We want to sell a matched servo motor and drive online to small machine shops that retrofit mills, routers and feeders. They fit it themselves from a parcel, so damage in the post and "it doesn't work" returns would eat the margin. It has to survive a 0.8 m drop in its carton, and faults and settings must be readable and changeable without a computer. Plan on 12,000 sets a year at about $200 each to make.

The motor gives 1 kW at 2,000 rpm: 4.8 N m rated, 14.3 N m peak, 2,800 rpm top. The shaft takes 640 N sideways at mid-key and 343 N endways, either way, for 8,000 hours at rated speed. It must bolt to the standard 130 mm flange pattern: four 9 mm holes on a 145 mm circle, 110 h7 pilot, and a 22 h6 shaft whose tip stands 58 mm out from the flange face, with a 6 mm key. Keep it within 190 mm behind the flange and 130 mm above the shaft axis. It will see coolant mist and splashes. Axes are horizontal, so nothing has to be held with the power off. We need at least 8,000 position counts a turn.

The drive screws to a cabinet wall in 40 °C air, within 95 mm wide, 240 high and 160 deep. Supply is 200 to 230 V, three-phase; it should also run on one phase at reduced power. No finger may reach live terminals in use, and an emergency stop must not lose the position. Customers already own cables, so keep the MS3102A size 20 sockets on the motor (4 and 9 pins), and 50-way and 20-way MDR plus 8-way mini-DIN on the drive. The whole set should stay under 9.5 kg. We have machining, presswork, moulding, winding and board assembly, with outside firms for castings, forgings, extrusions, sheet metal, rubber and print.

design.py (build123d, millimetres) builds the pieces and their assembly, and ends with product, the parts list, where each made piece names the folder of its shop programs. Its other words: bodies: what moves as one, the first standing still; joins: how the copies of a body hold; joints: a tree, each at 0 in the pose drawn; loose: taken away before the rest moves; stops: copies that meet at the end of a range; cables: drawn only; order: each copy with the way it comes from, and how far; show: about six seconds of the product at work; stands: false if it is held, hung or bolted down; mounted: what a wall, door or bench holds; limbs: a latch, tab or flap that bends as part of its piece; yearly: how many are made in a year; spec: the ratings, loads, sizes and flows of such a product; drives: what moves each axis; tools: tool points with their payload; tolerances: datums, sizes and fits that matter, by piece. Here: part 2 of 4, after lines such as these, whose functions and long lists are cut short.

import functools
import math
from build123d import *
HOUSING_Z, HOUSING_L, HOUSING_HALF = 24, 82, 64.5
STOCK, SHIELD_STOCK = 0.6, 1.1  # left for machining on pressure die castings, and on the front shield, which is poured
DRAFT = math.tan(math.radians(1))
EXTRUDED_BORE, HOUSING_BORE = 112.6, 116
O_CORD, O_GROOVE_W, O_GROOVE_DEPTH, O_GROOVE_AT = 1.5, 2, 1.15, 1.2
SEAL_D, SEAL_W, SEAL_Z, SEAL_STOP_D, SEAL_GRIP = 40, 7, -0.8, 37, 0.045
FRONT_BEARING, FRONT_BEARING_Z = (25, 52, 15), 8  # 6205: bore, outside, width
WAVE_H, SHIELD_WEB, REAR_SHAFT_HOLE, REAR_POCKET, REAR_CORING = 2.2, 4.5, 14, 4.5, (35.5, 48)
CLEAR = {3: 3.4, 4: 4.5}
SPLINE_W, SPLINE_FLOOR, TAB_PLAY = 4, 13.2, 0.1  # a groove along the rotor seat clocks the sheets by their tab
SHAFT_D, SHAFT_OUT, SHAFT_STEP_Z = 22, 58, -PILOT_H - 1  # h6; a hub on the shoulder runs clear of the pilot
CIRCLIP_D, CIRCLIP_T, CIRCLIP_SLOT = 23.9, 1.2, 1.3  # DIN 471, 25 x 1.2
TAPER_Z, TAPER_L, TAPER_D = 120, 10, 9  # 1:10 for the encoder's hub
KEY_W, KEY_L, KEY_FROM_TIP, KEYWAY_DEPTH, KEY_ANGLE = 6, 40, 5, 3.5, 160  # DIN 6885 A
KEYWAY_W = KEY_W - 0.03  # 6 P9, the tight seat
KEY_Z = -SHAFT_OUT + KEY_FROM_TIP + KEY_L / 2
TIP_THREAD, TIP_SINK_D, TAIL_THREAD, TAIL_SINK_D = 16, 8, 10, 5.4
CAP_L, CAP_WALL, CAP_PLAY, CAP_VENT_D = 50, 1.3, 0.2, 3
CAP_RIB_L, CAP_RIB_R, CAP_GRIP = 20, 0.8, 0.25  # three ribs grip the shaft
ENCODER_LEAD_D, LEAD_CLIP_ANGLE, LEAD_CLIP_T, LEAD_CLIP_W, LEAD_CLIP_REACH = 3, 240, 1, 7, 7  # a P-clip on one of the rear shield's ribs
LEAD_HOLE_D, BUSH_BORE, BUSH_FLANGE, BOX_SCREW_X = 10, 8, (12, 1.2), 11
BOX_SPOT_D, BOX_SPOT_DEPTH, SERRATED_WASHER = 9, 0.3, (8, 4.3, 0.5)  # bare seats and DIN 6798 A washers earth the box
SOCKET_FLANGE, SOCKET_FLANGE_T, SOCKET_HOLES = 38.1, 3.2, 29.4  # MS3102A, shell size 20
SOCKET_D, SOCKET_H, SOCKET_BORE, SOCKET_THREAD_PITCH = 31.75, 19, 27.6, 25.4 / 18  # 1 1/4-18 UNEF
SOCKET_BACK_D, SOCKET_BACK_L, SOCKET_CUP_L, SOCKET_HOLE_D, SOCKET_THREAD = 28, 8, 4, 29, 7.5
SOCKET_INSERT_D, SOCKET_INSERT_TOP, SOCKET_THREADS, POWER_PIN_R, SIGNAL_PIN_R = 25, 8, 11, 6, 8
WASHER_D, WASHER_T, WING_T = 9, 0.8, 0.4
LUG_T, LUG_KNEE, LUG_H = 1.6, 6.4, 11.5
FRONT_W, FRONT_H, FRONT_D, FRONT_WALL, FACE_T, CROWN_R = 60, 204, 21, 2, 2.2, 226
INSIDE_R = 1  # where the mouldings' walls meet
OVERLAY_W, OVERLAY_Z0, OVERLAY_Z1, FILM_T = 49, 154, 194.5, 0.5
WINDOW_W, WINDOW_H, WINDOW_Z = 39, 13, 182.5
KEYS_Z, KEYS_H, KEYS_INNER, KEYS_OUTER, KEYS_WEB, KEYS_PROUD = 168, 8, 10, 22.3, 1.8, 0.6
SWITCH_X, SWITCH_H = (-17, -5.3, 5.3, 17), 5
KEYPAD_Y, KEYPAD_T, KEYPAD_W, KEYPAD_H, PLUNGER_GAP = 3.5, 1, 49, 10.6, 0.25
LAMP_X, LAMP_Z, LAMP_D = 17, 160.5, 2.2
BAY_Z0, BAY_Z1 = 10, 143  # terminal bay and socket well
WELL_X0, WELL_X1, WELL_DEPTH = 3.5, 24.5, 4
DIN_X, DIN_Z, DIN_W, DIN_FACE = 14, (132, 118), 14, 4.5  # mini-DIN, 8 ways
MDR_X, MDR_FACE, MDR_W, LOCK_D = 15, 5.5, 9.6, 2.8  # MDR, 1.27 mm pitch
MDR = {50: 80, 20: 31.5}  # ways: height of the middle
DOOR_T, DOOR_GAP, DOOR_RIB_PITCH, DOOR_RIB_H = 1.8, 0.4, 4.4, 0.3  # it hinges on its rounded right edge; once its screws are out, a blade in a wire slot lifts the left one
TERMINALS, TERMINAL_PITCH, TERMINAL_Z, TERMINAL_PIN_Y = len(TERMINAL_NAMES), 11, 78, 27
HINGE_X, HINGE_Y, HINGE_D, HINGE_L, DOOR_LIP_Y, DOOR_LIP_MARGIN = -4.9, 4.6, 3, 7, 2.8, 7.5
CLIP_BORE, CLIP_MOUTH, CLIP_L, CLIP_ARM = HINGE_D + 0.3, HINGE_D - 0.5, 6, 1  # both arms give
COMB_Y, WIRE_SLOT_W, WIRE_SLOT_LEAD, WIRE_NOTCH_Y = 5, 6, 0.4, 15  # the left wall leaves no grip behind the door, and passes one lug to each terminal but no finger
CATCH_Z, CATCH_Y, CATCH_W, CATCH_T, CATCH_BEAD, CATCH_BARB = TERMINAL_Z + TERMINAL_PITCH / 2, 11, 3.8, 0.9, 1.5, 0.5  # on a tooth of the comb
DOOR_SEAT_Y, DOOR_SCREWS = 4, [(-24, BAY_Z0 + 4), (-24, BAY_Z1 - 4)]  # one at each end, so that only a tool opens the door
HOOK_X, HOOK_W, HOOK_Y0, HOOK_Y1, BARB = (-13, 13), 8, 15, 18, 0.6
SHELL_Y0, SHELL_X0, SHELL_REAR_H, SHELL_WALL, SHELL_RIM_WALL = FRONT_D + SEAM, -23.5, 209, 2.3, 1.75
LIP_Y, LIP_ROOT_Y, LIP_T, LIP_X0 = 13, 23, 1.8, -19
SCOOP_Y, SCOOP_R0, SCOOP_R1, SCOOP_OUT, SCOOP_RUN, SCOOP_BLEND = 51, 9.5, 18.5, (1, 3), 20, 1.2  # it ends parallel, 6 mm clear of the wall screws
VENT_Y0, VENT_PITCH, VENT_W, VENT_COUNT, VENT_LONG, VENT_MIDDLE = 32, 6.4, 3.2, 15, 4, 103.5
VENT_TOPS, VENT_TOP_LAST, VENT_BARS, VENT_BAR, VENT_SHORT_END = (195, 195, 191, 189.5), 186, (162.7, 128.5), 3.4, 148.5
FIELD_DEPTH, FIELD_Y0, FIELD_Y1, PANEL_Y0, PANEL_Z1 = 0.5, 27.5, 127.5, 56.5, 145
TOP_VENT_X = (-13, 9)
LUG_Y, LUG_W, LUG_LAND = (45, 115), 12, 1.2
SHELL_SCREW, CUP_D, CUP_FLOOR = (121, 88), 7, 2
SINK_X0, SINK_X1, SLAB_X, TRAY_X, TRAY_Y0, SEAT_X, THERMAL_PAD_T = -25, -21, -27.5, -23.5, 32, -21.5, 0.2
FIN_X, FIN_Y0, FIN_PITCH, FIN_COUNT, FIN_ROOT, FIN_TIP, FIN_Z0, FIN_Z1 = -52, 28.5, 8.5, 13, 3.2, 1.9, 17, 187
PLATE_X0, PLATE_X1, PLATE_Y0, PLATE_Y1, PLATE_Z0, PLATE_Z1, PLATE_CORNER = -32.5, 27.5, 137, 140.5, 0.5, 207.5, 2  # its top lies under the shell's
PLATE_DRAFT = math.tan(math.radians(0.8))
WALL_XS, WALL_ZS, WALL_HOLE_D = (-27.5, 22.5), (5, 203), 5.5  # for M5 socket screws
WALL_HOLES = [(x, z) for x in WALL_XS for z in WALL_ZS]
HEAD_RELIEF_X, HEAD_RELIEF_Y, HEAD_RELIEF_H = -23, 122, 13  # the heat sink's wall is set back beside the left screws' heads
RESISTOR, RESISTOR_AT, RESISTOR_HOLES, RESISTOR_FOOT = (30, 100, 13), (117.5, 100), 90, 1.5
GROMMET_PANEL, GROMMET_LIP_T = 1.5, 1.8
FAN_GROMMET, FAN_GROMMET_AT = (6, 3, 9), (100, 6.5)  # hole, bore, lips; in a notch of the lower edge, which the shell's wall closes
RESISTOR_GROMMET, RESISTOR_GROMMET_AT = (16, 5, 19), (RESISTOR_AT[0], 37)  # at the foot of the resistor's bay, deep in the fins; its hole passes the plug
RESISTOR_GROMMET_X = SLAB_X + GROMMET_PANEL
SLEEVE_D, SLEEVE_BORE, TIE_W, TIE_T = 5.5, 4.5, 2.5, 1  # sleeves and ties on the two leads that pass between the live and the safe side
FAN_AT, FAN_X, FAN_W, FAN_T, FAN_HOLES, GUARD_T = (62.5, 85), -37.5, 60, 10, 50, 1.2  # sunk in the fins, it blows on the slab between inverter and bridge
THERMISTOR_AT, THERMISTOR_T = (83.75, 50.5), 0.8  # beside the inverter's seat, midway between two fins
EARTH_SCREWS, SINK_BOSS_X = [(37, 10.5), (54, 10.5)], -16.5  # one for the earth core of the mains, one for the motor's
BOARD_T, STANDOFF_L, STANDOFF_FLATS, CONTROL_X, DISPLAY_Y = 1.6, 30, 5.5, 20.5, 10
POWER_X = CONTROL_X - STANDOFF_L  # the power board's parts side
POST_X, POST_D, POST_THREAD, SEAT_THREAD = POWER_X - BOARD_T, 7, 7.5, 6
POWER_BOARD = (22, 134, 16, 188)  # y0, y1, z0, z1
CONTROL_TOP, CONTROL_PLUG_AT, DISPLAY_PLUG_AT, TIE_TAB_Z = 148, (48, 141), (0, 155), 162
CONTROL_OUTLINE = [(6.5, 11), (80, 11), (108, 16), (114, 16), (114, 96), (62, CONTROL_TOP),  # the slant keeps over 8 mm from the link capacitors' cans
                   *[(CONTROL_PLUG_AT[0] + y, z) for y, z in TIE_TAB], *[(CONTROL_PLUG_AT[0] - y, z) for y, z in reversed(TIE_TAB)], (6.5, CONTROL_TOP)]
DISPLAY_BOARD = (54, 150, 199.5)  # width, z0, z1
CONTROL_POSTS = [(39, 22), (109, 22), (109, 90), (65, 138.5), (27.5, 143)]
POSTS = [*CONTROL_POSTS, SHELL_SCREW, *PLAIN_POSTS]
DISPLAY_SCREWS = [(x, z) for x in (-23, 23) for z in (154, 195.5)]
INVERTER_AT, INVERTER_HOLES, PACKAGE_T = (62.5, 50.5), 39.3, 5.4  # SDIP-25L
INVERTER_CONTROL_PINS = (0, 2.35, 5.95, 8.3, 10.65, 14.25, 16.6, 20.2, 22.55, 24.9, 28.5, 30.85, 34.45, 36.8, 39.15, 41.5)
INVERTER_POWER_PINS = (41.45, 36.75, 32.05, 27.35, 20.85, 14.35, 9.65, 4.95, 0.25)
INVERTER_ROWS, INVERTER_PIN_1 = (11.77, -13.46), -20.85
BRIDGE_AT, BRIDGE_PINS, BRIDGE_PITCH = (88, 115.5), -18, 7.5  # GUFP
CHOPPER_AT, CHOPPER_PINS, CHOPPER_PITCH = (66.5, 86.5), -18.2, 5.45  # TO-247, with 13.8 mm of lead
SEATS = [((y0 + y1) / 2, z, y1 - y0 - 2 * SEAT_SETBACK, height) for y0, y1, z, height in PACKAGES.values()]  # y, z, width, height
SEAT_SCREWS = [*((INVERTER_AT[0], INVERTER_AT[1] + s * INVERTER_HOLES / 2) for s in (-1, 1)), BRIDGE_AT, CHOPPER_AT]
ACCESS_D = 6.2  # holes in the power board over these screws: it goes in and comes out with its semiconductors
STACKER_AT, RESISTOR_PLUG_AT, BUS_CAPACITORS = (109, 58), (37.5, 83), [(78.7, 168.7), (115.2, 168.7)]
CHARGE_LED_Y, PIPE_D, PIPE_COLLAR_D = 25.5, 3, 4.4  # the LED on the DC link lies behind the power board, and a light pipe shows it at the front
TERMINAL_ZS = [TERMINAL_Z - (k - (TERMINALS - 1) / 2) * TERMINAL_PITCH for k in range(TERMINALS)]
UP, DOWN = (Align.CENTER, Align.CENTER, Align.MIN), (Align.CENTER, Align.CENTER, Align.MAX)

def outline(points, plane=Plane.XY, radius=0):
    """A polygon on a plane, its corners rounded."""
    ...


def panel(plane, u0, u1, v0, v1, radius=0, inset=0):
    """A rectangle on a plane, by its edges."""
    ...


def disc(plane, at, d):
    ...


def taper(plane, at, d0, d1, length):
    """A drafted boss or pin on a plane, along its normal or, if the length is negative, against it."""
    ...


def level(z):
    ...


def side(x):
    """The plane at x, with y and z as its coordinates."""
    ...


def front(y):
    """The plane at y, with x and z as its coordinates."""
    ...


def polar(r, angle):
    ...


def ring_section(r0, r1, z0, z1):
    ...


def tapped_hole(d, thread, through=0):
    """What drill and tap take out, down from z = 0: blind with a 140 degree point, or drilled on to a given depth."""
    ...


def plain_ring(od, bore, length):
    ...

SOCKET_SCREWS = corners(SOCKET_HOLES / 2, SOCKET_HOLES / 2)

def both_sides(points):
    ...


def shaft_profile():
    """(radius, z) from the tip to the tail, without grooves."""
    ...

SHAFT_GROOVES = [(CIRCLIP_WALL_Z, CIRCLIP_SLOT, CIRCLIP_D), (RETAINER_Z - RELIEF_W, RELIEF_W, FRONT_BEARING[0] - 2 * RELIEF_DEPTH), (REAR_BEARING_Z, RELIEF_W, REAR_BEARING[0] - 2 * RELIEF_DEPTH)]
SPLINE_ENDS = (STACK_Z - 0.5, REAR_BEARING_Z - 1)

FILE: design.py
@functools.cache
def make_shaft():
    """Origin: on the axis, in the plane of the flange; the keyway opens to +x."""
    tail = TAPER_Z + TAPER_L
    with BuildPart() as shaft:
        revolve(outline([(0, -SHAFT_OUT), *shaft_profile(), (0, tail)], Plane.XZ), Axis.Z)
        for z, width, d in SHAFT_GROOVES:
            revolve(ring_section(d / 2, d / 2 + 1.5, z, z + width), Axis.Z, mode=Mode.SUBTRACT)
        for end, d, thread, sink in ((Location((0, 0, -SHAFT_OUT), (180, 0, 0)), 6, TIP_THREAD, TIP_SINK_D), (Location((0, 0, tail)), 4, TAIL_THREAD, TAIL_SINK_D)):
            with Locations(end):  # tapped centre holes of 60 degrees
                add(tapped_hole(d, thread), mode=Mode.SUBTRACT)
                Cone(0, sink / 2, sink / 2 * math.sqrt(3), align=DOWN, mode=Mode.SUBTRACT)
        with BuildSketch(side(SHAFT_D / 2 - KEYWAY_DEPTH)):
            with Locations((0, KEY_Z)):
                SlotOverall(KEY_L, KEYWAY_W, rotation=90)
        extrude(amount=KEY_W, mode=Mode.SUBTRACT)
        with BuildSketch(side(SPLINE_FLOOR)):
            with Locations((0, sum(SPLINE_ENDS) / 2)):
                SlotCenterToCenter(SPLINE_ENDS[1] - SPLINE_ENDS[0], SPLINE_W, rotation=90)
        extrude(amount=SPLINE_W, mode=Mode.SUBTRACT)
    return shaft.part


def make_shaft_cap():
    """Origin: the middle of the face on the shaft's tip; the key's channel lies at +x."""
    r, lean, key_top = SHAFT_D / 2, CAP_L * DRAFT, SHAFT_D / 2 - KEYWAY_DEPTH + KEY_W + 0.2

    def channel(z, grow):
        return panel(level(z), 0, key_top + grow, -KEY_W / 2 - 0.2 - grow, KEY_W / 2 + 0.2 + grow, 0.3 + grow / 2)

    with BuildPart() as cap:
        revolve(outline([(0, -CAP_WALL), (r + CAP_WALL, -CAP_WALL), (r + CAP_WALL + lean, CAP_L), (0, CAP_L)], Plane.XZ), Axis.Z)
        loft([channel(-CAP_WALL, CAP_WALL), channel(CAP_L, CAP_WALL + lean)], ruled=True)
        fillet(cap.faces().sort_by(Axis.Z)[0].edges(), 0.8)
        revolve(outline([(0, 0), (r + CAP_PLAY, 0), (r + CAP_PLAY + lean, CAP_L), (0, CAP_L)], Plane.XZ), Axis.Z, mode=Mode.SUBTRACT)
        with PolarLocations(r + CAP_RIB_R - CAP_GRIP, 3, 60):
            Cone(CAP_RIB_R, CAP_RIB_R / 2, CAP_RIB_L, align=UP)
        loft([channel(0, 0), channel(CAP_L, lean)], ruled=True, mode=Mode.SUBTRACT)
        Hole(CAP_VENT_D / 2)
    return cap.part


# ---------------------------------------------------------------- drive: housing
def crown_y(x, depth=0.0):
    """y of the front's face at x, or of a face that depth behind it."""
    return CROWN_R - math.sqrt((CROWN_R - depth) ** 2 - x * x)


def crown(depth, to=FRONT_D + 2):
    """Plan of all that lies from depth behind the crowned face back to the plane y = to."""
    x = FRONT_W / 2 + 2
    with BuildSketch(level(-1)) as sketch:
        with BuildLine():
            ThreePointArc((-x, crown_y(x, depth)), (0, depth), (x, crown_y(x, depth)))
            Polyline((x, crown_y(x, depth)), (x, to), (-x, to), (-x, crown_y(x, depth)))
        make_face()
    return sketch.sketch


def crowned(sketch, depth0, depth1=None):
    """A sketch on the plane y = -2, carried back between two depths behind the crowned face."""
    with BuildPart() as layer:
        extrude(sketch, FRONT_D, dir=(0, 1, 0))
        extrude(crown(depth0), FRONT_H + 2, dir=(0, 0, 1), mode=Mode.INTERSECT)
        if depth1 is not None:
            extrude(crown(depth1), FRONT_H + 2, dir=(0, 0, 1), mode=Mode.SUBTRACT)
    return layer.part


def keys_sketch(plane, grow=0.0, parted=0.0):
    """Up and down in the middle; mode and enter beside them, hollowed to match."""
    with BuildSketch(plane) as sketch:
        with Locations((0, KEYS_Z)):
            SlotOverall(2 * (KEYS_OUTER + grow), KEYS_H + 2 * grow)
            SlotOverall(2 * (KEYS_INNER + KEYS_WEB - grow), KEYS_H + 3 * KEYS_WEB, mode=Mode.SUBTRACT)
        fillet(sketch.vertices().filter_by(lambda v: abs(v.X) < KEYS_INNER + KEYS_WEB), 0.4)
        with Locations((0, KEYS_Z)):
            SlotOverall(2 * (KEYS_INNER + grow), KEYS_H + 2 * grow)
            if parted:
                Rectangle(parted, 2 * KEYS_H, mode=Mode.SUBTRACT)
    return sketch.sketch


def window_sketch(plane, inset=0.0):
    return panel(plane, -WINDOW_W / 2, WINDOW_W / 2, WINDOW_Z - WINDOW_H / 2, WINDOW_Z + WINDOW_H / 2, 0.8, inset)


def overlay_sketch(plane):
    with BuildSketch(plane) as sketch:
        add(panel(Plane.XY, -OVERLAY_W / 2, OVERLAY_W / 2, OVERLAY_Z0, OVERLAY_Z1, 1.5))
        add(window_sketch(Plane.XY), mode=Mode.SUBTRACT)
        add(keys_sketch(Plane.XY, 0.25), mode=Mode.SUBTRACT)
        with Locations((-LAMP_X, LAMP_Z), (LAMP_X, LAMP_Z)):
            Circle(LAMP_D / 2, mode=Mode.SUBTRACT)
    return sketch.sketch


def make_overlay():
    return crowned(overlay_sketch(front(-2)), 0, FILM_T)


def make_display_window():
    return crowned(window_sketch(front(-2), 0.1), 0, FILM_T)


def mdr_length(ways):
    """Over the flange; the screw holes lie 3 mm in from its ends."""
    return ways / 2 * 1.27 + 20.7


def cove(plane, u, v):
    """What fills the corner between two walls that meet at u, v and open toward larger values."""
    with BuildSketch(plane) as sketch:
        add(panel(Plane.XY, u - 0.5, u + INSIDE_R, v - 0.5, v + INSIDE_R))
        with Locations((u + INSIDE_R, v + INSIDE_R)):
            Circle(INSIDE_R, mode=Mode.SUBTRACT)
    return sketch.sketch


def bay_section(y, grow):
    return panel(front(y), -FRONT_W, grow, BAY_Z0 - grow, BAY_Z1 + grow, INSIDE_R + grow)


@functools.cache
def make_front_cover():
    half, lean = FRONT_W / 2, (FRONT_D + 1) * DRAFT
    inner = half - FRONT_WALL

    def skin(y, inset):
        return panel(front(y), -half, half, 0, FRONT_H, max(1.6 - inset / 2, INSIDE_R + 0.2), inset)

    with BuildPart() as room:
        loft([skin(-1, FRONT_WALL + lean), skin(FRONT_D, FRONT_WALL)], ruled=True)
        extrude(crown(FACE_T), FRONT_H + 2, dir=(0, 0, 1), mode=Mode.INTERSECT)
        # walls of the terminal bay and of the socket well, and the keypad's seat
        loft([bay_section(-1, FRONT_WALL + 0.2), bay_section(FRONT_D - 1, FRONT_WALL - 0.2)], ruled=True, mode=Mode.SUBTRACT)
        at_the_left_wall = room.edges(Select.NEW).filter_by_position(Axis.X, -half, 1 - inner).filter_by_position(Axis.Y, COMB_Y, WIRE_NOTCH_Y)
        fillet(room.faces().sort_by(Axis.Y)[0].edges() + at_the_left_wall, INSIDE_R)
        loft([panel(front(y), -2 * FRONT_WALL, WELL_X1, BAY_Z0, BAY_Z1, 1, -wall) for y, wall in ((-1, 1.9), (WELL_DEPTH + FRONT_WALL, 1.6))], ruled=True, mode=Mode.SUBTRACT)
        extrude(cove(level(BAY_Z0 + INSIDE_R), FRONT_WALL, WELL_DEPTH + FRONT_WALL), BAY_Z1 - BAY_Z0 - 2 * INSIDE_R, mode=Mode.SUBTRACT)
        extrude(panel(front(-1), -KEYPAD_W / 2, KEYPAD_W / 2, KEYS_Z - KEYPAD_H / 2, KEYS_Z + KEYPAD_H / 2), KEYPAD_Y + 1, dir=(0, 1, 0), mode=Mode.SUBTRACT)
        for at in DISPLAY_SCREWS:
            add(taper(front(0), at, 5, 4.6, -DISPLAY_Y), mode=Mode.SUBTRACT)
    with BuildPart() as bay:
        loft([bay_section(-1, 0.1), bay_section(HINGE_Y, 0)], ruled=True)
        loft([panel(front(y), -inner + (FRONT_D - y) * DRAFT, grow, BAY_Z0 - grow, BAY_Z1 + grow, INSIDE_R + grow) for y, grow in ((HINGE_Y, 0), (FRONT_D, 0.2))], ruled=True)
        loft([panel(front(y), -FRONT_W, -inner + 2 * INSIDE_R, BAY_Z0 + lead, BAY_Z1 - lead) for y, lead in ((HINGE_Y, 0), (COMB_Y, 0.2))], ruled=True)
        for z in TERMINAL_ZS:
            loft([panel(front(y), -FRONT_W, -inner + 1, z - WIRE_SLOT_W / 2 - lead, z + WIRE_SLOT_W / 2 + lead) for y, lead in ((COMB_Y, WIRE_SLOT_LEAD), (WIRE_NOTCH_Y, 0))], ruled=True)
    with BuildPart() as cover:
        loft([skin(-1, lean), skin(FRONT_D, 0)], ruled=True)
        extrude(crown(0), FRONT_H + 2, dir=(0, 0, 1), mode=Mode.INTERSECT)
        fillet(cover.faces().sort_by(Axis.Y)[0].edges(), 0.7)
        add(room.part, mode=Mode.SUBTRACT)
        add(bay.part, mode=Mode.SUBTRACT)
        loft([panel(front(y), WELL_X0, WELL_X1, BAY_Z0, BAY_Z1, 1.5 - inset, inset) for y, inset in ((-1, -0.1), (WELL_DEPTH, 0.4))], ruled=True, mode=Mode.SUBTRACT)
        fillet(cover.edges(Select.LAST).group_by(Axis.Y)[-1], INSIDE_R / 2)
        add(crowned(panel(front(-2), -OVERLAY_W / 2, OVERLAY_W / 2, OVERLAY_Z0, OVERLAY_Z1, 1.6, -0.15), -1, FILM_T), mode=Mode.SUBTRACT)
        with BuildSketch(front(-1)):
            add(window_sketch(Plane.XY, 1))
            add(keys_sketch(Plane.XY, 0.25))
            with Locations((-LAMP_X, LAMP_Z), (LAMP_X, LAMP_Z)):
                Circle(LAMP_D / 2)
            with Locations((DIN_X, sum(DIN_Z) / 2)):
                Rectangle(DIN_W - 0.2, 2 * DIN_W + 0.8)
            for ways, z in MDR.items():
                with Locations((MDR_X, z)):
                    Rectangle(MDR_W + 1.2, mdr_length(ways) + 1.2)
        extrude(amount=-WELL_DEPTH - FRONT_WALL - 2, mode=Mode.SUBTRACT)
        for at in DISPLAY_SCREWS:
            add(taper(front(DISPLAY_Y), at, 1.8, 1.7, 6.8), mode=Mode.SUBTRACT)
        # hinge pins, the door's rests and the bead of its catch
        for z in (BAY_Z0 - 0.5, BAY_Z1 - HINGE_L):
            extrude(disc(level(z), (HINGE_X, HINGE_Y), HINGE_D), HINGE_L + 0.5)
        for z in [z + TERMINAL_PITCH / 2 for z in TERMINAL_ZS[1:]]:  # a rest on each tooth, so that no finger gets behind the door
            loft([panel(front(y), 0.3 - half, 0.1 - inner, z - CATCH_W / 2, z + CATCH_W / 2, 0, lead) for y, lead in ((crown_y(half - DOOR_GAP, DOOR_T), 0.1), (COMB_Y, 0))], ruled=True)
        bead = [(-0.5, CATCH_Y - 3), (0.2, CATCH_Y - 3), (CATCH_BEAD, CATCH_Y - 0.4), (CATCH_BEAD, CATCH_Y), (-0.5, CATCH_Y + 1.6)]
        extrude(outline([(x - inner, y) for x, y in bead], level(CATCH_Z)), CATCH_W / 2, both=True)
        for (x, z), end in zip(DOOR_SCREWS, (BAY_Z0 - 1, BAY_Z1 + 1)):  # posts for the door's screws, webbed to the ends of the bay
            loft([panel(front(DOOR_SEAT_Y + y), x - 1, x + 1, *sorted((z, end)), 0, lead) for y, lead in ((0, 0), (8.5, 0.15))], ruled=True)
            add(taper(front(DOOR_SEAT_Y), (x, z), 5, 4.7, -8.5))
            add(taper(front(DOOR_SEAT_Y), (x, z), 1.8, 1.7, -6.8), mode=Mode.SUBTRACT)
        for x in HOOK_X:  # windows for the shell's hooks
            for z in (-1, FRONT_H - FRONT_WALL - 0.5):
                extrude(panel(level(z), x - HOOK_W / 2 - 0.3, x + HOOK_W / 2 + 0.3, HOOK_Y0 - 0.3, HOOK_Y1 + 0.05), FRONT_WALL + 1.5, dir=(0, 0, 1), mode=Mode.SUBTRACT)
    return cover.part


def catch_section():
    """The door's catch, from the root of its back round to the tip; its foot is level with the door's edge."""
    bead, edge = FRONT_WALL - FRONT_W / 2 + CATCH_BEAD, DOOR_GAP - FRONT_W / 2
    arm, nose, barb, root, foot = bead + 0.1, CATCH_Y + 0.15, bead - CATCH_BARB, crown_y(bead, DOOR_T / 2), crown_y(edge, DOOR_T)
    return [(arm + CATCH_T, root), (edge, root), (edge, foot), (arm, foot), (arm, nose), (barb, nose + 0.6), (barb, nose + 1), (arm + 0.2, nose + 2.6), (arm + CATCH_T - 0.1, nose + 2.6)]


@functools.cache
def make_terminal_door():
    x0, z0, z1 = -FRONT_W / 2 + DOOR_GAP, BAY_Z0 + DOOR_GAP, BAY_Z1 - DOOR_GAP
    ribs, mouth, across = int((z1 - z0) / DOOR_RIB_PITCH) - 1, CLIP_MOUTH / 2, CLIP_BORE + 2 * CLIP_ARM
    barrel = HINGE_Y - crown_y(HINGE_X)
    with BuildSketch(front(-2)) as rib_plan:
        with Locations(((x0 + HINGE_X) / 2, (z0 + z1) / 2)):
            with GridLocations(0, DOOR_RIB_PITCH, 1, ribs):
                Rectangle(HINGE_X - x0, DOOR_RIB_PITCH / 2)
    with BuildPart() as edge:  # rounded about the hinge; between the clips it runs on as a lip
        for depth, margin in ((crown_y(HINGE_X, DOOR_T), 0), (DOOR_LIP_Y, DOOR_LIP_MARGIN)):
            with BuildSketch(level(z0 + margin)):
                with Locations((HINGE_X, HINGE_Y)):
                    Circle(barrel)
                    Circle(barrel - DOOR_T, mode=Mode.SUBTRACT)
                add(panel(Plane.XY, HINGE_X, 0, -1, depth), mode=Mode.INTERSECT)
            extrude(amount=z1 - z0 - 2 * margin)
    with BuildSketch() as clip:
        with Locations((HINGE_X, HINGE_Y)):
            Circle(across / 2)
            Polygon((-across / 2, 0), (-across / 2, -1.9), (-across / 2 - 0.8, -2.9), (across / 2, -2.9), (across / 2, 0), align=None)
            Circle(CLIP_BORE / 2, mode=Mode.SUBTRACT)
            Polygon((-mouth, 0), (mouth, 0), (mouth, 1.3), (mouth + 0.7, 3), (-mouth - 0.7, 3), (-mouth, 1.3), align=None, mode=Mode.SUBTRACT)
    with BuildPart() as door:
        add(crowned(panel(front(-2), x0, 0, z0, z1, 0.8), 0, DOOR_T))
        split(bisect_by=side(HINGE_X), keep=Keep.BOTTOM)
        add([edge.part, crowned(rib_plan.sketch, -DOOR_RIB_H, 0.5)])
        with Locations((0, 0, z0), (0, 0, z1 - CLIP_L)):
            add(extrude(clip.sketch, CLIP_L, mode=Mode.PRIVATE))
        extrude(outline(catch_section(), level(CATCH_Z)), CATCH_W / 2, both=True)
        seat = front(DOOR_SEAT_Y - DOOR_T)
        for at in DOOR_SCREWS:  # a pad behind, a sunk seat for the head, and the hole
            add(taper(seat, at, 7, 6.9, -DOOR_T))
            add(taper(seat, at, 4.8, 4.9, DOOR_T + 1), mode=Mode.SUBTRACT)
            add(taper(seat, at, 2.5, 2.4, -DOOR_T - 0.1), mode=Mode.SUBTRACT)
    return door.part


def make_keypad():
    back = KEYPAD_Y + KEYPAD_T
    with BuildPart() as keys:
        add(crowned(keys_sketch(front(-2), parted=0.8), -KEYS_PROUD))
        split(bisect_by=front(back), keep=Keep.TOP)
    with BuildPart() as pad:
        extrude(panel(front(KEYPAD_Y), -KEYPAD_W / 2, KEYPAD_W / 2, KEYS_Z - KEYPAD_H / 2, KEYS_Z + KEYPAD_H / 2, 0.6), KEYPAD_T, dir=(0, 1, 0))
        add(keys.part)
        with BuildSketch(front(back)):  # legs on the board, between the switches
            with Locations(*[(x, KEYS_Z) for x in (-KEYS_OUTER - 1, -KEYS_INNER - 1, 0, KEYS_INNER + 1, KEYS_OUTER + 1)]):
                SlotOverall(4.5, 1.4, rotation=90)
        extrude(amount=back - DISPLAY_Y)
        with BuildSketch(front(back)):  # plungers
            with Locations(*[(x, KEYS_Z) for x in SWITCH_X]):
                Circle(1.5)
        extrude(amount=back - (DISPLAY_Y - SWITCH_H - PLUNGER_GAP))
    return pad.part


def shell_top(y):
    return FRONT_H + (SHELL_REAR_H - FRONT_H) * (y - SHELL_Y0) / (PLATE_Y0 - SHELL_Y0)


def shell_side(x, y0, y1, inset):
    """The shell's side view between y0 and y1, inset from its top and bottom."""
    return outline([(y0, inset), (y1, inset), (y1, shell_top(y1) - inset), (y0, shell_top(y0) - inset)], side(x))


def plate_face(x):
    """y of the back plate's drafted front face."""
    return PLATE_Y0 + abs(x - SINK_X1) * PLATE_DRAFT


def scoop(grow):
    """The screwdriver's way to the right-hand mounting holes, at the top and at the bottom."""
    (out_x, out_z), beyond = SCOOP_OUT, PLATE_Y1 - PLATE_Y0
    r0, r1 = SCOOP_R0 + grow, SCOOP_R1 + grow
    with BuildPart() as cones:
        for z0, z1 in ((-out_z, -out_z), (shell_top(SCOOP_Y) + out_z, SHELL_REAR_H + out_z)):
            way = Vector(0, PLATE_Y0 - SCOOP_Y, z1 - z0)
            rise = way.length - SCOOP_RUN - 2
            lean = math.degrees(math.atan2(r1, rise) - math.asin(r0 / math.hypot(r1, rise)))
            plane = Plane(origin=(FRONT_W / 2 + out_x, SCOOP_Y, z0), x_dir=way, z_dir=way.cross(Vector(1, 0, 0)))
            nose = polar(r0, 90 + lean)
            with BuildSketch(plane) as section:
                with BuildLine():
                    ThreePointArc((-r0, 0), polar(r0, 140), nose)
                    Polyline(nose, (rise, r1), (way.length + beyond, r1), (way.length + beyond, 0), (-r0, 0))
                make_face()
                fillet(section.vertices().group_by(Axis.Y)[-1].sort_by(Axis.X)[0], 30)
            revolve(axis=Axis(plane.origin, way))
    return cones.part


def vent_slots():
    """(y, z0, z1) of the slots in the shell's side."""
    upper = []
    for k in range(VENT_COUNT):
        y, rest = VENT_Y0 + k * VENT_PITCH, max(k - VENT_LONG + 1, 0) / (VENT_COUNT - VENT_LONG)
        top = VENT_TOPS[min(k, VENT_LONG - 1)] + rest * (VENT_TOP_LAST - VENT_TOPS[-1])
        upper += [(y, VENT_BARS[0] + VENT_BAR / 2, top), (y, VENT_BARS[1] + VENT_BAR / 2 if k < VENT_LONG else VENT_SHORT_END, VENT_BARS[0] - VENT_BAR / 2)]
        upper += [(y, VENT_MIDDLE + VENT_BAR / 2, VENT_BARS[1] - VENT_BAR / 2)] * (k < VENT_LONG)
    return [*upper, *[(y, 2 * VENT_MIDDLE - z1, 2 * VENT_MIDDLE - z0) for y, z0, z1 in upper]]


@functools.cache
def make_shell():
    right, ceiling, rear = FRONT_W / 2, FRONT_W / 2 - SHELL_WALL, PLATE_Y1 + 2
    lean = SHELL_WALL - SHELL_RIM_WALL
    field = [(FIELD_Y1, PANEL_Z1), (FIELD_Y1, VENT_TOP_LAST + 2.5), (SCOOP_Y - 2, VENT_TOPS[-1] + 3), (SCOOP_Y - 9, VENT_TOPS[0] + 3.5), (FIELD_Y0, VENT_TOPS[0] + 3.5)]
    field = [(PANEL_Y0, PANEL_Z1), *field, *[(y, 2 * VENT_MIDDLE - z) for y, z in reversed(field)], (PANEL_Y0, 2 * VENT_MIDDLE - PANEL_Z1)]
    with BuildPart() as room:
        loft([shell_side(ceiling, LIP_ROOT_Y + lean, rear, SHELL_WALL), shell_side(SHELL_X0, LIP_ROOT_Y, rear, SHELL_RIM_WALL)], ruled=True)
        add(scoop(SHELL_WALL - 0.2), mode=Mode.SUBTRACT)
        meeting = {*room.edges(Select.NEW), *room.faces().sort_by(Axis.X)[-1].edges(), *room.faces().sort_by(Axis.Y)[0].edges()}
        fillet([edge for edge in meeting if edge.center().X > SHELL_X0 + 1 and edge.bounding_box().min.Y < PLATE_Y0], INSIDE_R)
        loft([shell_side(ceiling - LIP_T, 0, LIP_ROOT_Y + 1, SHELL_WALL + LIP_T), shell_side(SHELL_X0, 0, LIP_ROOT_Y + 1, SHELL_RIM_WALL + LIP_T)], ruled=True)
        loft([shell_side(x, 0, LIP_ROOT_Y + 2, SHELL_WALL - lean * (ceiling - x) / (ceiling - SHELL_X0)) for x in (LIP_X0, SHELL_X0)], ruled=True)
        add(taper(side(CONTROL_X), SHELL_SCREW, CUP_D + 3.8, CUP_D + 4.4, right - CONTROL_X), mode=Mode.SUBTRACT)
        fillet(room.edges(Select.NEW), INSIDE_R)
    with BuildPart() as shell:
        loft([shell_side(x, SHELL_Y0, PLATE_Y0 - 0.1 + (x - SINK_X1) * PLATE_DRAFT, 0) for x in (SHELL_X0, right)], ruled=True)
        fillet(shell.faces().sort_by(Axis.X)[-1].edges().sort_by(SortBy.LENGTH)[:2], 1.5)
        add(scoop(0), mode=Mode.SUBTRACT)
        fillet(shell.edges(Select.NEW).filter_by(lambda edge: edge.bounding_box().min.Y < PLATE_Y0 - 1), SCOOP_BLEND)
        # the lip that enters the front cover, with its hooks
        loft([panel(side(x), LIP_Y + lead, SHELL_Y0 + 1, SHELL_WALL, FRONT_H - SHELL_WALL) for x, lead in ((LIP_X0, lean), (ceiling, 0))], ruled=True)
        chamfer(shell.edges().filter_by(Axis.Y).filter_by_position(Axis.Y, LIP_Y, SHELL_Y0).group_by(Axis.X)[-1], 0.8)
        for x in HOOK_X:
            for z, up in ((SHELL_WALL, -1), (FRONT_H - SHELL_WALL, 1)):
                tip = z + up * (SHELL_WALL - FRONT_WALL + BARB)
                extrude(outline([(HOOK_Y0, z - up * 0.5), (HOOK_Y0, z), (HOOK_Y1 - 0.6, tip), (HOOK_Y1, tip), (HOOK_Y1, z - up * 0.5)], side(x - HOOK_W / 2)), HOOK_W, dir=(1, 0, 0))
        add(room.part, mode=Mode.SUBTRACT)
        extrude(outline(field, side(right - FIELD_DEPTH), 2.5), 1, dir=(1, 0, 0), mode=Mode.SUBTRACT)
        with BuildSketch(side(ceiling - 0.5)):
            for y, z0, z1 in vent_slots():
                with Locations((y, (z0 + z1) / 2)):
                    SlotOverall(z1 - z0, VENT_W, rotation=90)
        extrude(amount=SHELL_WALL + 1, mode=Mode.SUBTRACT)
        with BuildSketch(level(-1)):  # slots in top and bottom, and windows for the heat sink's lugs
            with Locations(*[(sum(TOP_VENT_X) / 2, VENT_Y0 + k * VENT_PITCH) for k in range(VENT_COUNT)]):
                SlotOverall(TOP_VENT_X[1] - TOP_VENT_X[0], VENT_W)
            with Locations(*[(SINK_X1 - 0.05, y) for y in LUG_Y]):
                Rectangle(3.6, LUG_W + 0.6, align=(Align.MIN, Align.CENTER))
        extrude(amount=SHELL_REAR_H + 2, mode=Mode.SUBTRACT)
        add(taper(side(CONTROL_X + CUP_FLOOR), SHELL_SCREW, CUP_D, CUP_D + 0.4, right - CONTROL_X), mode=Mode.SUBTRACT)
        extrude(disc(side(CONTROL_X), SHELL_SCREW, CLEAR[3]), CUP_FLOOR, mode=Mode.SUBTRACT)
    return shell.part


RESISTOR_SCREWS = [(RESISTOR_AT[0], RESISTOR_AT[1] + s * RESISTOR_HOLES / 2) for s in (-1, 1)]
FAN_SCREWS = [(FAN_AT[0] + s * FAN_HOLES / 2, FAN_AT[1] - s * FAN_HOLES / 2) for s in (-1, 1)]


def fin_spans():
    """(y, z0, z1) of the fins; the rear ones leave a bay for the braking resistor and its grommet."""
    spans = []
    for k in range(FIN_COUNT):
        y, bay = FIN_Y0 + k * FIN_PITCH, RESISTOR[1] / 2 + 5
        aside = abs(y - RESISTOR_AT[0])
        below = [(y, FIN_Z0, RESISTOR_AT[1] - bay)] * (aside > RESISTOR_GROMMET[2] / 2 + FIN_ROOT / 2)
        spans += [(y, FIN_Z0, FIN_Z1)] if aside > RESISTOR[0] / 2 + 3 else [*below, (y, RESISTOR_AT[1] + bay, FIN_Z1)]
    return spans


def notch_sketch(x, at, width):
    """A round-ended slot from a grommet's place down through the heat sink's edge."""
    with BuildSketch(side(x)) as sketch:
        with Locations((at[0], 0)):
            SlotCenterToCenter(2 * at[1], width, rotation=90)
    return sketch.sketch


def fin(y, z0, z1):
    with BuildPart() as blade:
        loft([panel(side(x), y - t / 2, y + t / 2, z0 + lead, z1 - lead) for x, t, lead in ((SLAB_X, FIN_ROOT, 0.2), (FIN_X, FIN_TIP, 0.8))], ruled=True)
        fillet(blade.faces().sort_by(Axis.X)[0].edges().sort_by(SortBy.LENGTH)[:2], 3.5)
    return blade.part

def plate_section(y, inset):
    """The back plate: ears above and below, and a wing that reaches out as far as the fins."""
    left, right, low, high = PLATE_X0 + inset, PLATE_X1 - inset, PLATE_Z0 + inset, PLATE_Z1 - inset
    tip, foot, top = FIN_X + inset, FIN_Z0 + inset, FIN_Z1 - inset
    return outline([(left, low), (right, low), (right, high), (left, high), (left, top), (tip, top), (tip, foot), (left, foot)], front(y), PLATE_CORNER)


@functools.cache
def heat_sink_casting():
    """All behind the fins' front and the back plate's upper edge is."""
    edge, back, rim_x = SHELL_RIM_WALL + 0.25, PLATE_Y0 + 2, SINK_X1 + 5
    with BuildPart() as plate:
        loft([plate_section(PLATE_Y0, 0), plate_section(PLATE_Y1, 0.12)], ruled=True)
        extrude(outline([*[(x, plate_face(x)) for x in (FIN_X - 1, SINK_X1, PLATE_X1 + 1)], (PLATE_X1 + 1, PLATE_Y0 - 1), (FIN_X - 1, PLATE_Y0 - 1)]), SHELL_REAR_H, dir=(0, 0, 1), mode=Mode.SUBTRACT)
        for at in WALL_HOLES:
            add(taper(front(PLATE_Y0), at, WALL_HOLE_D, WALL_HOLE_D + 0.4, PLATE_Y0 - PLATE_Y1), mode=Mode.SUBTRACT)
    with BuildPart() as rims:
        loft([shell_side(SINK_X1, LIP_ROOT_Y + 2, back, edge), shell_side(rim_x, LIP_ROOT_Y + 2.2, back, edge + 0.2)], ruled=True)
        for y in LUG_Y:
            steps = ((0, SHELL_RIM_WALL - BARB - 0.1), (LUG_LAND, SHELL_RIM_WALL - BARB), (3, edge + 0.3))
            loft([shell_side(SINK_X1 + x, y - LUG_W / 2 + x / 15, y + LUG_W / 2 - x / 15, inset) for x, inset in steps], ruled=True)
        loft([shell_side(SINK_X1, SHELL_Y0, back + 1, edge + 2.8), shell_side(rim_x, SHELL_Y0, back + 1, edge + 2.5)], ruled=True, mode=Mode.SUBTRACT)
    with BuildPart() as fins:
        add([fin(*span) for span in fin_spans()])
        y, z = FAN_AT
        loft([panel(side(x), y - FAN_W / 2 - 0.5, y + FAN_W / 2 + 0.5, z - FAN_W / 2, z + FAN_W / 2, 0, -room) for x, room in ((FAN_X + 0.5, 0.8), (FIN_X, 1.3))], ruled=True, mode=Mode.SUBTRACT)
    with BuildPart() as casting:
        loft([shell_side(SINK_X1, SHELL_Y0, back, edge), shell_side(SINK_X0, SHELL_Y0 + 0.1, back, edge + 0.15)], ruled=True)
        for z in WALL_ZS:
            loft([panel(side(x), HEAD_RELIEF_Y, PLATE_Y1 + 3, z - HEAD_RELIEF_H / 2, z + HEAD_RELIEF_H / 2, 2, lead) for x, lead in ((HEAD_RELIEF_X, 0), (SINK_X0, -0.2))], ruled=True, mode=Mode.SUBTRACT)
        loft([panel(side(x), SHELL_Y0 + 0.1, SHELL_Y0 + 3.1, edge + 0.5, FRONT_H - edge - 0.5, 0, lead) for x, lead in ((SINK_X0, 0), (-FRONT_W / 2, 0.2))], ruled=True)
        loft([panel(side(x), FIN_Y0 - FIN_ROOT / 2, back, FIN_Z0, FIN_Z1, 0, lead) for x, lead in ((SINK_X0, -0.2), (SLAB_X, 0))], ruled=True)
        add([plate.part, rims.part, fins.part])
        loft([panel(side(x), TRAY_Y0, PLATE_Y0 - 3, FIN_Z0 - 0.5, FIN_Z1 + 1, 3, lead) for x, lead in ((SINK_X1, 0), (TRAY_X, 0.5))], ruled=True, mode=Mode.SUBTRACT)
        for y, z, w, h in SEATS:
            loft([panel(side(x), y - w / 2, y + w / 2, z - h / 2, z + h / 2, 2, lead) for x, lead in ((TRAY_X, -0.2), (SEAT_X + STOCK, 0))], ruled=True)
        add([taper(side(SLAB_X), at, POST_D + 0.5, POST_D, -5) for at in (*SEAT_SCREWS, THERMISTOR_AT)])
        add([taper(side(SLAB_X), at, POST_D + 1, POST_D + 0.4, FAN_X - SLAB_X) for at in FAN_SCREWS])
        add(taper(side(TRAY_X), THERMISTOR_AT, POST_D + 0.3, POST_D, SEAT_X + STOCK - TRAY_X))
        add([taper(side(TRAY_X), at, POST_D + 1, POST_D, POST_X + STOCK - TRAY_X) for at in POSTS])
        add([taper(side(TRAY_X), at, 8.5, 8, SINK_BOSS_X - TRAY_X) for at in (*RESISTOR_SCREWS, *EARTH_SCREWS)])
        hole, _, lips = FAN_GROMMET  # a notch through the thin panel, wider for the lips outside it and through the rim
        for x0, x1, across in ((SINK_X1, SINK_X1 - GROMMET_PANEL, hole), (SINK_X1 - GROMMET_PANEL, SINK_X0, lips + 1.5), (SINK_X1, rim_x, lips + 1.5)):
            loft([notch_sketch(x0, FAN_GROMMET_AT, across), notch_sketch(x1, FAN_GROMMET_AT, across + 0.15 * abs(x1 - x0))], ruled=True, mode=Mode.SUBTRACT)
        hole, _, lips = RESISTOR_GROMMET  # a hole through the slab, which is thinned from inside
        add(taper(side(RESISTOR_GROMMET_X), RESISTOR_GROMMET_AT, hole, hole + 0.2, -GROMMET_PANEL), mode=Mode.SUBTRACT)
        add(taper(side(RESISTOR_GROMMET_X), RESISTOR_GROMMET_AT, lips + 1, lips + 2, TRAY_X - RESISTOR_GROMMET_X), mode=Mode.SUBTRACT)
    return casting.part


@functools.cache
def make_heat_sink():
    with BuildPart() as sink:
        add(heat_sink_casting())
        for y, z, w, h in SEATS:
            extrude(panel(side(SEAT_X), y - w / 2, y + w / 2, z - h / 2, z + h / 2, 2, -0.4), 1, dir=(1, 0, 0), mode=Mode.SUBTRACT)
        for at in POSTS:
            extrude(disc(side(POST_X), at, POST_D + 1), 1, mode=Mode.SUBTRACT)
        extrude(disc(side(SEAT_X), THERMISTOR_AT, POST_D + 1), 1, mode=Mode.SUBTRACT)
        for x, places, depth in ((POST_X, POSTS, POST_THREAD), (SEAT_X, [*SEAT_SCREWS, THERMISTOR_AT], SEAT_THREAD)):
            with Locations(*[Location((x, y, z), (0, 90, 0)) for y, z in places]):
                add(tapped_hole(3, depth), mode=Mode.SUBTRACT)
        for at in (*RESISTOR_SCREWS, *EARTH_SCREWS):
            extrude(disc(side(SLAB_X), at, 4), SINK_BOSS_X - SLAB_X, mode=Mode.SUBTRACT)
        for at in FAN_SCREWS:
            extrude(disc(side(FAN_X), at, 4), TRAY_X - FAN_X, mode=Mode.SUBTRACT)
    return sink.part


# ---------------------------------------------------------------- drive: boards
def insulating_sheet_sketch():
    with BuildSketch() as sketch:
        add(panel(Plane.XY, TRAY_Y0 + 1.5, PLATE_Y0 - 4.5, FIN_Z0 + 14, FIN_Z1 - 10, 2))
        for y, z, w, h in SEATS:
            add(panel(Plane.XY, y - w / 2, y + w / 2, z - h / 2, z + h / 2, 0, -1), mode=Mode.SUBTRACT)
        with Locations(*POSTS, *RESISTOR_SCREWS, THERMISTOR_AT):
            Circle(4.5, mode=Mode.SUBTRACT)
        with Locations(RESISTOR_GROMMET_AT):
            Circle(RESISTOR_GROMMET[2] / 2 + 1, mode=Mode.SUBTRACT)
    return sketch.sketch


def make_insulating_sheet():
    """x and y are the drive's y and z."""
    with BuildPart() as sheet:
        extrude(insulating_sheet_sketch(), FILM_T)
    return sheet.part


INVERTER_PINS = [(INVERTER_AT[0] + row, INVERTER_AT[1] + INVERTER_PIN_1 + z) for row, pins in zip(INVERTER_ROWS, (INVERTER_CONTROL_PINS, INVERTER_POWER_PINS)) for z in pins]
BRIDGE_PIN_PLACES = [(BRIDGE_AT[0] + BRIDGE_PINS, BRIDGE_AT[1] + k * BRIDGE_PITCH) for k in range(2, -3, -1)]
CHOPPER_PIN_PLACES = [(CHOPPER_AT[0] + CHOPPER_PINS, CHOPPER_AT[1] + k * CHOPPER_PITCH) for k in (1, 0, -1)]
TERMINAL_PINS = [(TERMINAL_PIN_Y, z) for z in TERMINAL_ZS]
RESISTOR_PINS = [(RESISTOR_PLUG_AT[0], RESISTOR_PLUG_AT[1] + way * 3.96) for way in (1, -1)]  # JST VH
CHARGE_LED_PINS = [(CHARGE_LED_Y + 1.5, LAMP_Z + way * 1.27) for way in (-1, 1)]


def bare_board(points, *holes):
    with BuildPart() as board:
        extrude(outline(points), BOARD_T, dir=(0, 0, 1))
        for d, places in holes:
            with Locations(*places):
                Hole(d / 2)
    return board.part


def power_board_plan():
    """Outline, then holes by size; x and y are the drive's y and z."""
    y0, y1, z0, z1 = POWER_BOARD
    signals = len(INVERTER_CONTROL_PINS)
    return ([(y0, z0), (y1, z0), (y1, z1), (y0, z1)], (3.2, POSTS), (1.1, INVERTER_PINS[:signals]), (1.5, [*INVERTER_PINS[signals:], *BRIDGE_PIN_PLACES, *CHOPPER_PIN_PLACES]),
            (1.7, [*TERMINAL_PINS, *RESISTOR_PINS]), (2, [(y, z + way * 5) for y, z in BUS_CAPACITORS for way in (-1, 1)]), (ACCESS_D, SEAT_SCREWS))


def board_locks(ways):
    """Where an MDR socket is anchored in the control board."""
    return [(-MDR_FACE - 5.5, MDR[ways] + way * (mdr_length(ways) / 2 - 3)) for way in (-1, 1)]


def control_board_plan():
    """x and y are the drive's -y and z."""
    return [(-y, z) for y, z in reversed(CONTROL_OUTLINE)], (3.2, [(-y, z) for y, z in CONTROL_POSTS]), (LOCK_D, [at for ways in MDR for at in board_locks(ways)])


def display_board_plan():
    """x and y are the drive's x and z."""
    width, z0, z1 = DISPLAY_BOARD
    return [(-width / 2, z0), (width / 2, z0), (width / 2, z1), (-width / 2, z1)], (2.4, DISPLAY_SCREWS), (PIPE_D + 0.5, [(-LAMP_X, LAMP_Z)])


def make_power_board():
    return bare_board(*power_board_plan())


def make_control_board():
    return bare_board(*control_board_plan())


def make_display_board():
    return bare_board(*display_board_plan())


# ---------------------------------------------------------------- bought: standard parts
def shank(d, length):
    return [(0, -length), (0.4 * d, -length), (d / 2, 0.1 * d - length), (d / 2, 0)]


def make_cap_screw(d, length):
    """ISO 4762."""
    r, key = {4: (3.5, 3), 6: (5, 5)}[d]
    with BuildPart() as screw:
        revolve(outline([*shank(d, length), (r, 0), (r, 0.9 * d), (0.9 * r, d), (0, d)], Plane.XZ), Axis.Z)
        with BuildSketch(level(d)):
            RegularPolygon(key / 2, 6, major_radius=False)
        extrude(amount=-0.55 * d, mode=Mode.SUBTRACT)
    return screw.part


def domed_screw(stem, r, height, rim, top):
    with BuildPart() as screw:
        with BuildSketch(Plane.XZ):
            with BuildLine():
                Polyline((top, height), (0, height), *stem, (r, 0), (r, rim))
                RadiusArc((r, rim), (top, height), -1.3 * (height - rim))
            make_face()
        revolve(axis=Axis.Z)
    return screw.part


def cross_recessed(blank, r, height):
    with BuildPart() as screw:
        add(blank)
        with BuildSketch(level(height)):
            Rectangle(r, r / 4)
            Rectangle(r / 4, r)
        extrude(amount=-0.6 * height, mode=Mode.SUBTRACT)
    return screw.part


def make_button_screw():
    """ISO 7380, M4 x 12."""
    with BuildPart() as screw:
        add(domed_screw(shank(4, 12), 3.8, 2.2, 0.35, 1.6))
        with BuildSketch(level(2.2)):
            RegularPolygon(1.25, 6, major_radius=False)
        extrude(amount=-1.3, mode=Mode.SUBTRACT)
    return screw.part


def make_pan_screw(d, length):
    """ISO 7045."""
    r, height = {3: (2.8, 2.4), 4: (4, 3.1)}[d]
    return cross_recessed(domed_screw(shank(d, length), r, height, 0.45 * height, 0.58 * r), r, height)


def make_tapping_screw():
    """ST 2.2 x 6.5."""
    return cross_recessed(domed_screw([(0, -6.5), (0.2, -6.5), (1.1, -4.7), (1.1, 0)], 2.1, 1.8, 1, 1.4), 2.1, 1.8)


def make_spring_washer(od, bore, thickness):
    """DIN 127 B, pressed flat."""
    with BuildPart() as washer:
        add(plain_ring(od, bore, thickness))
        extrude(panel(Plane.XY, 0, od, -0.2, 0.2), thickness, mode=Mode.SUBTRACT)
    return washer.part


def make_serrated_washer():
    """DIN 6798 A, pressed flat."""
    od, bore, thickness = SERRATED_WASHER
    with BuildPart() as washer:
        add(plain_ring(od, bore, thickness))
        with PolarLocations(od / 2, 11):
            Box(1.8, 0.4, 3 * thickness, mode=Mode.SUBTRACT)
    return washer.part


def make_washer():
    """ISO 7089, M4."""
    return plain_ring(WASHER_D, 4.3, WASHER_T)


def raceway(bore, od, width, play):
    """Half of the inner ring's outside, from one face to the middle."""
    land = bore / 2 + 0.16 * (od - bore) + play
    return [(land, 0.3 * width + play), (land - 1.3, 0.42 * width + play)]


def bearing_ring(half, width):
    with BuildPart() as ring:
        revolve(outline([*half, *[(r, width - z) for r, z in reversed(half)]], Plane.XZ), Axis.Z)
    return ring.part


def make_inner_ring(bore, od, width):
    groove = raceway(bore, od, width, 0)
    return bearing_ring([*reversed(groove), (groove[0][0], 0), (bore / 2, 0)], width)


def make_outer_ring(bore, od, width):
    balls, land = raceway(bore, od, width, 0.02), od / 2 - 0.13 * (od - bore)
    lip = balls[0][0] + 0.3
    return bearing_ring([*reversed(balls), (lip, balls[0][1] - 0.3), (lip, 0.4), (land, 0.4), (land, 0), (od / 2 - 0.3, 0), (od / 2, 0.3)], width)


def make_o_ring(bore):
    with BuildPart() as ring:
        Torus((bore + O_CORD) / 2, O_CORD / 2)
    return ring.part


def make_wave_washer():
    """Three waves, 46.6 x 39.2 x 0.6, at its working height; 3.9 high when free."""
    wave = (WAVE_H - 0.6) / 2
    rims = [Edge.make_spline([(*polar(d / 2, a), wave + polar(wave, 3 * a)[0]) for a in range(0, 360, 10)], periodic=True) for d in (39.2, 46.6)]
    with BuildPart() as washer:
        extrude(Face.make_surface_from_curves(*rims), 0.6, dir=(0, 0, 1))
    return washer.part


def make_circlip():
    """DIN 471."""
    r, lug, gap = CIRCLIP_D / 2, 4.4, 4.2
    with BuildPart() as ring:
        with BuildSketch() as flat:
            with Locations((0, 0.6)):
                Circle(r + 2.4)
            with Locations((-gap / 2 - 2, -0.6 * r), (gap / 2 + 2, -0.6 * r)):
                Rectangle(4, r + lug, align=(Align.CENTER, Align.MAX))
            Circle(r + lug, mode=Mode.INTERSECT)
            Circle(r, mode=Mode.SUBTRACT)
            Rectangle(gap, r + 2 * lug, align=(Align.CENTER, Align.MAX), mode=Mode.SUBTRACT)
            fillet(flat.vertices(), 0.45)
            with Locations(polar(r + lug - 2, -106.6), polar(r + lug - 2, -73.4)):
                Circle(1, mode=Mode.SUBTRACT)
        extrude(amount=CIRCLIP_T)
    return ring.part


def make_seal_case():
    r0, r1 = FRONT_BEARING[0] / 2 + 1.4, SEAL_D / 2 + SEAL_GRIP
    with BuildPart() as case:
        revolve(outline([(r0, 0), (r1 - 0.5, 0), (r1, 0.5), (r1, SEAL_W), (r1 - 1.6, SEAL_W), (r1 - 1.6, 0.8), (r0, 0.8)], Plane.XZ), Axis.Z)
    return case.part


def make_seal_lip():
    r = FRONT_BEARING[0] / 2
    with BuildPart() as lip:
        revolve(outline([(r + 1.4, 0), (r + 1.4, 0.8), (r + 4, 0.8), (r + 4, 1.8), (r + 2, 2), (r + 1.8, 3), (r + 2.6, 4.2), (r + 2.6, 6), (r + 1.5, 6.6), (r, 5), (r + 1, 2), (r + 0.4, 0)], Plane.XZ), Axis.Z)
    return lip.part


def make_key():
    """Origin: as the shaft's."""
    with BuildPart() as key:
        with BuildSketch(side(SHAFT_D / 2 - KEYWAY_DEPTH)):
            with Locations((0, KEY_Z)):
                SlotOverall(KEY_L, KEY_W, rotation=90)
        extrude(amount=KEY_W)
        chamfer([edge for face in key.faces().filter_by(Axis.X) for edge in face.edges()], 0.3)
    return key.part


def make_earth_lug():
    """Its barrel is bent up."""
    x0, x1, neck = LUG_KNEE - LUG_T / 2, LUG_KNEE + LUG_T / 2, LUG_H - 7
    with BuildPart() as lug:
        Cylinder(4, LUG_T, align=UP)
        extrude(outline([(2, 0), (x1 - 1, 0), (x1, 1), (x1, neck), (x0, neck), (x0, LUG_T), (2, LUG_T)], Plane.XZ), 2, both=True)
        with Locations((LUG_KNEE, 0, LUG_H)):
            Cylinder(2.1, LUG_H - neck, align=DOWN)
            Hole(1.3, 6)
        Hole(2.15)
    return lug.part


def make_lead_bush():
    """Origin: on the housing's top; its barbs snap in under the wall."""
    (od, t), r, wall = BUSH_FLANGE, LEAD_HOLE_D / 2 - 0.05, HOUSING_HALF - HOUSING_BORE / 2 + 0.3
    with BuildPart() as bush:
        revolve(outline([(BUSH_BORE / 2 + 0.5, t), (od / 2, t), (od / 2, 0), (r, 0), (r, -wall), (r + 0.4, -wall), (r - 0.3, -wall - 1.2), (BUSH_BORE / 2 + 0.3, -wall - 1.2),
                         (BUSH_BORE / 2, -wall), (BUSH_BORE / 2, t - 0.5)], Plane.XZ), Axis.Z)
        with BuildSketch(level(-1)):
            with PolarLocations(0, 2, 45, 180):
                Rectangle(od, 0.8)
        extrude(amount=-wall - 1, mode=Mode.SUBTRACT)
    return bush.part


def make_standoff():
    with BuildPart() as standoff:
        with BuildSketch():
            RegularPolygon(STANDOFF_FLATS / 2, 6, major_radius=False)
        extrude(amount=STANDOFF_L)
        revolve(outline([*shank(3, 6), (0, 0)], Plane.XZ), Axis.Z)
        with Locations((0, 0, STANDOFF_L)):
            Hole(1.5, 6)
    return standoff.part


def make_grommet(hole, inside, lips):
    """Slit toward -y. Origin: on the panel's inner face."""
    t, h, r, bore, lip = GROMMET_PANEL, GROMMET_LIP_T, hole / 2, inside / 2, lips / 2
    with BuildPart() as grommet:
        revolve(outline([(bore, h), (lip, h), (lip, 0), (r, 0), (r, -t), (lip, -t), (lip, -t - h), (bore, -t - h)], Plane.XZ), Axis.Z)
        fillet(grommet.faces().sort_by(Axis.Z)[0].edges() + grommet.faces().sort_by(Axis.Z)[-1].edges(), 0.6)
        extrude(panel(Plane.XY, -0.1, 0.1, -hole, 0), hole, both=True, mode=Mode.SUBTRACT)
    return grommet.part


def make_lead_clip():
    """P-clip. Origin: under its hole; the lead lies along y, at +x."""
    r, t, half = ENCODER_LEAD_D / 2, LEAD_CLIP_T, LEAD_CLIP_W / 2
    with BuildPart() as clip:
        with BuildSketch(Plane.XZ):
            add(panel(Plane.XY, -half, LEAD_CLIP_REACH, 0, 2 * t))
            with Locations((LEAD_CLIP_REACH, r + t)):
                Circle(r + t)
                Circle(r, mode=Mode.SUBTRACT)
        extrude(amount=half, both=True)
        fillet(clip.faces().sort_by(Axis.X)[0].edges().filter_by(Axis.Z), half - 0.5)
        Hole(1.6)
    return clip.part


def make_cable_tie(*half):
    """Drawn tight round a sleeve on the z axis and its anchor at +x, which half outlines."""
    with BuildSketch() as loop:
        add(outline(both_sides([*reversed(half), (-SLEEVE_D / 2, half[0][1])])))
        fillet(loop.vertices().group_by(Axis.X)[0], SLEEVE_D / 2 - 0.25)
    with BuildPart() as tie:
        extrude(offset(loop.sketch, TIE_T, mode=Mode.PRIVATE), TIE_W / 2, both=True)
        extrude(loop.sketch, TIE_W, both=True, mode=Mode.SUBTRACT)
        with Locations((half[-1][0], 0, 0)):
            Box(3.6, 4.4, TIE_W + 2, align=(Align.MIN, Align.CENTER, Align.CENTER))  # head
    return tie.part


def make_resistor_tie():
    """It lies at 45 degrees to both the sleeve and the standoff."""
    r = SLEEVE_D / 2
    return make_cable_tie((r + 1.5 * STANDOFF_CORNER, math.sqrt(2) * r + TIE_W / 2), (r + 2 * STANDOFF_CORNER, TIE_W / 2))


# The sleeves' middle lines, in the drive's coordinates
DISPLAY_TIE_AT = (CONTROL_X - SLEEVE_D / 2, CONTROL_PLUG_AT[0], TIE_TAB_Z)
STANDOFF_CORNER = STANDOFF_FLATS / math.sqrt(3)
RESISTOR_TIE_AT = (POWER_X + 17, CONTROL_POSTS[0][0] + STANDOFF_CORNER + SLEEVE_D / 2, CONTROL_POSTS[0][1])
RESISTOR_LEADS_AT = (SLAB_X - 10, RESISTOR_AT[0], RESISTOR_AT[1] - RESISTOR[1] / 2 + 10)
DISPLAY_LEAD_Y = DISPLAY_Y + BOARD_T + SLEEVE_D / 2 + 0.3


def lead_way(*runs):
    """Straight runs, each given by its two ends, and the easy bends between them."""
    lines = [Edge.make_line(*run) for run in runs]
    bends = [Edge.make_spline([a @ 1, b @ 0], tangents=[a % 1, b % 0]) for a, b in zip(lines, lines[1:])]
    return Wire([*[edge for pair in zip(lines, bends) for edge in pair], lines[-1]])


def run(middle, way, length=2):
    return [Vector(middle) + Vector(way).normalized() * end * length / 2 for end in (-1, 1)]


def display_lead_way():
    """An arch over the flyback module; it lets the front come off far enough to be unplugged."""
    return lead_way(run(DISPLAY_TIE_AT, (0, 0, 1), 7), run((15.5, 33, 189.5), (-0.35, -1, 0)), run((DISPLAY_PLUG_AT[0], DISPLAY_LEAD_Y, 173), (0, 0, -1), 1))


def resistor_lead_way():
    """From the resistor's end straight in through the slab; inside, round the power board's lower edge and up past the lowest standoff."""
    x, y, z = RESISTOR_LEADS_AT
    return lead_way(run((x, y, z - 7), (0, 0, -1), 10), run((SLAB_X + GROMMET_PANEL / 2, *RESISTOR_GROMMET_AT), (1, 0, 0), 4),
                    run((POST_X - 5.5, 98, 26), (0, -1, -0.6), 16), run((POST_X - 1, 70, 10), (1, -1, 0), 4),
                    run(RESISTOR_TIE_AT, (0, 0, 1), 7), run((POWER_X + 19.5, RESISTOR_PLUG_AT[0], RESISTOR_PLUG_AT[1] - 14), (0, 0, 1)))


def make_sleeve(way):
    with BuildPart() as sleeve:
        with BuildSketch(Plane(origin=way @ 0, z_dir=way % 0)):
            Circle(SLEEVE_D / 2)
            Circle(SLEEVE_BORE / 2, mode=Mode.SUBTRACT)
        sweep(path=way)
    return sleeve.part


# ---------------------------------------------------------------- bought: motor units
POWER_PINS = [polar(POWER_PIN_R, a) for a in (135, 45, -135, -45)]  # U, V, W, earth
SIGNAL_PINS = [(0, 0), *[polar(SIGNAL_PIN_R, 22.5 + 45 * k) for k in range(8)]]


def make_socket_shell():
    """Origin: the middle of the flange's underside."""
    r, top, p = SOCKET_D / 2, SOCKET_FLANGE_T + SOCKET_H, SOCKET_THREAD_PITCH
    root = r - 0.6 * p
    thread = [(a, top - 0.3 - (k + b) * p) for k in range(SOCKET_THREADS) for a, b in ((root, 0), (r, 0.35), (r, 0.5), (root, 0.85))]
    neck = thread[-1][1] - 0.6
    with BuildPart() as shell:
        revolve(outline([(SOCKET_INSERT_D / 2, -SOCKET_BACK_L), (SOCKET_INSERT_D / 2, SOCKET_INSERT_TOP), (SOCKET_BORE / 2, SOCKET_INSERT_TOP), (SOCKET_BORE / 2, top), (root, top), *thread,
                         (r - 0.2, neck), (r - 0.2, 0), (SOCKET_BACK_D / 2, 0), (SOCKET_BACK_D / 2, -SOCKET_BACK_L)], Plane.XZ), Axis.Z)
        with BuildSketch():
            RectangleRounded(SOCKET_FLANGE, SOCKET_FLANGE, 3)
            Circle(SOCKET_BACK_D / 2, mode=Mode.SUBTRACT)
            with Locations(*SOCKET_SCREWS):
                Circle(1.6, mode=Mode.SUBTRACT)
        extrude(amount=SOCKET_FLANGE_T)
        extrude(panel(level(SOCKET_INSERT_TOP), -1.2, 1.2, SOCKET_BORE / 2 - 1.1, SOCKET_BORE / 2 + 0.3), top - SOCKET_INSERT_TOP - 1)  # polarising key
    return shell.part
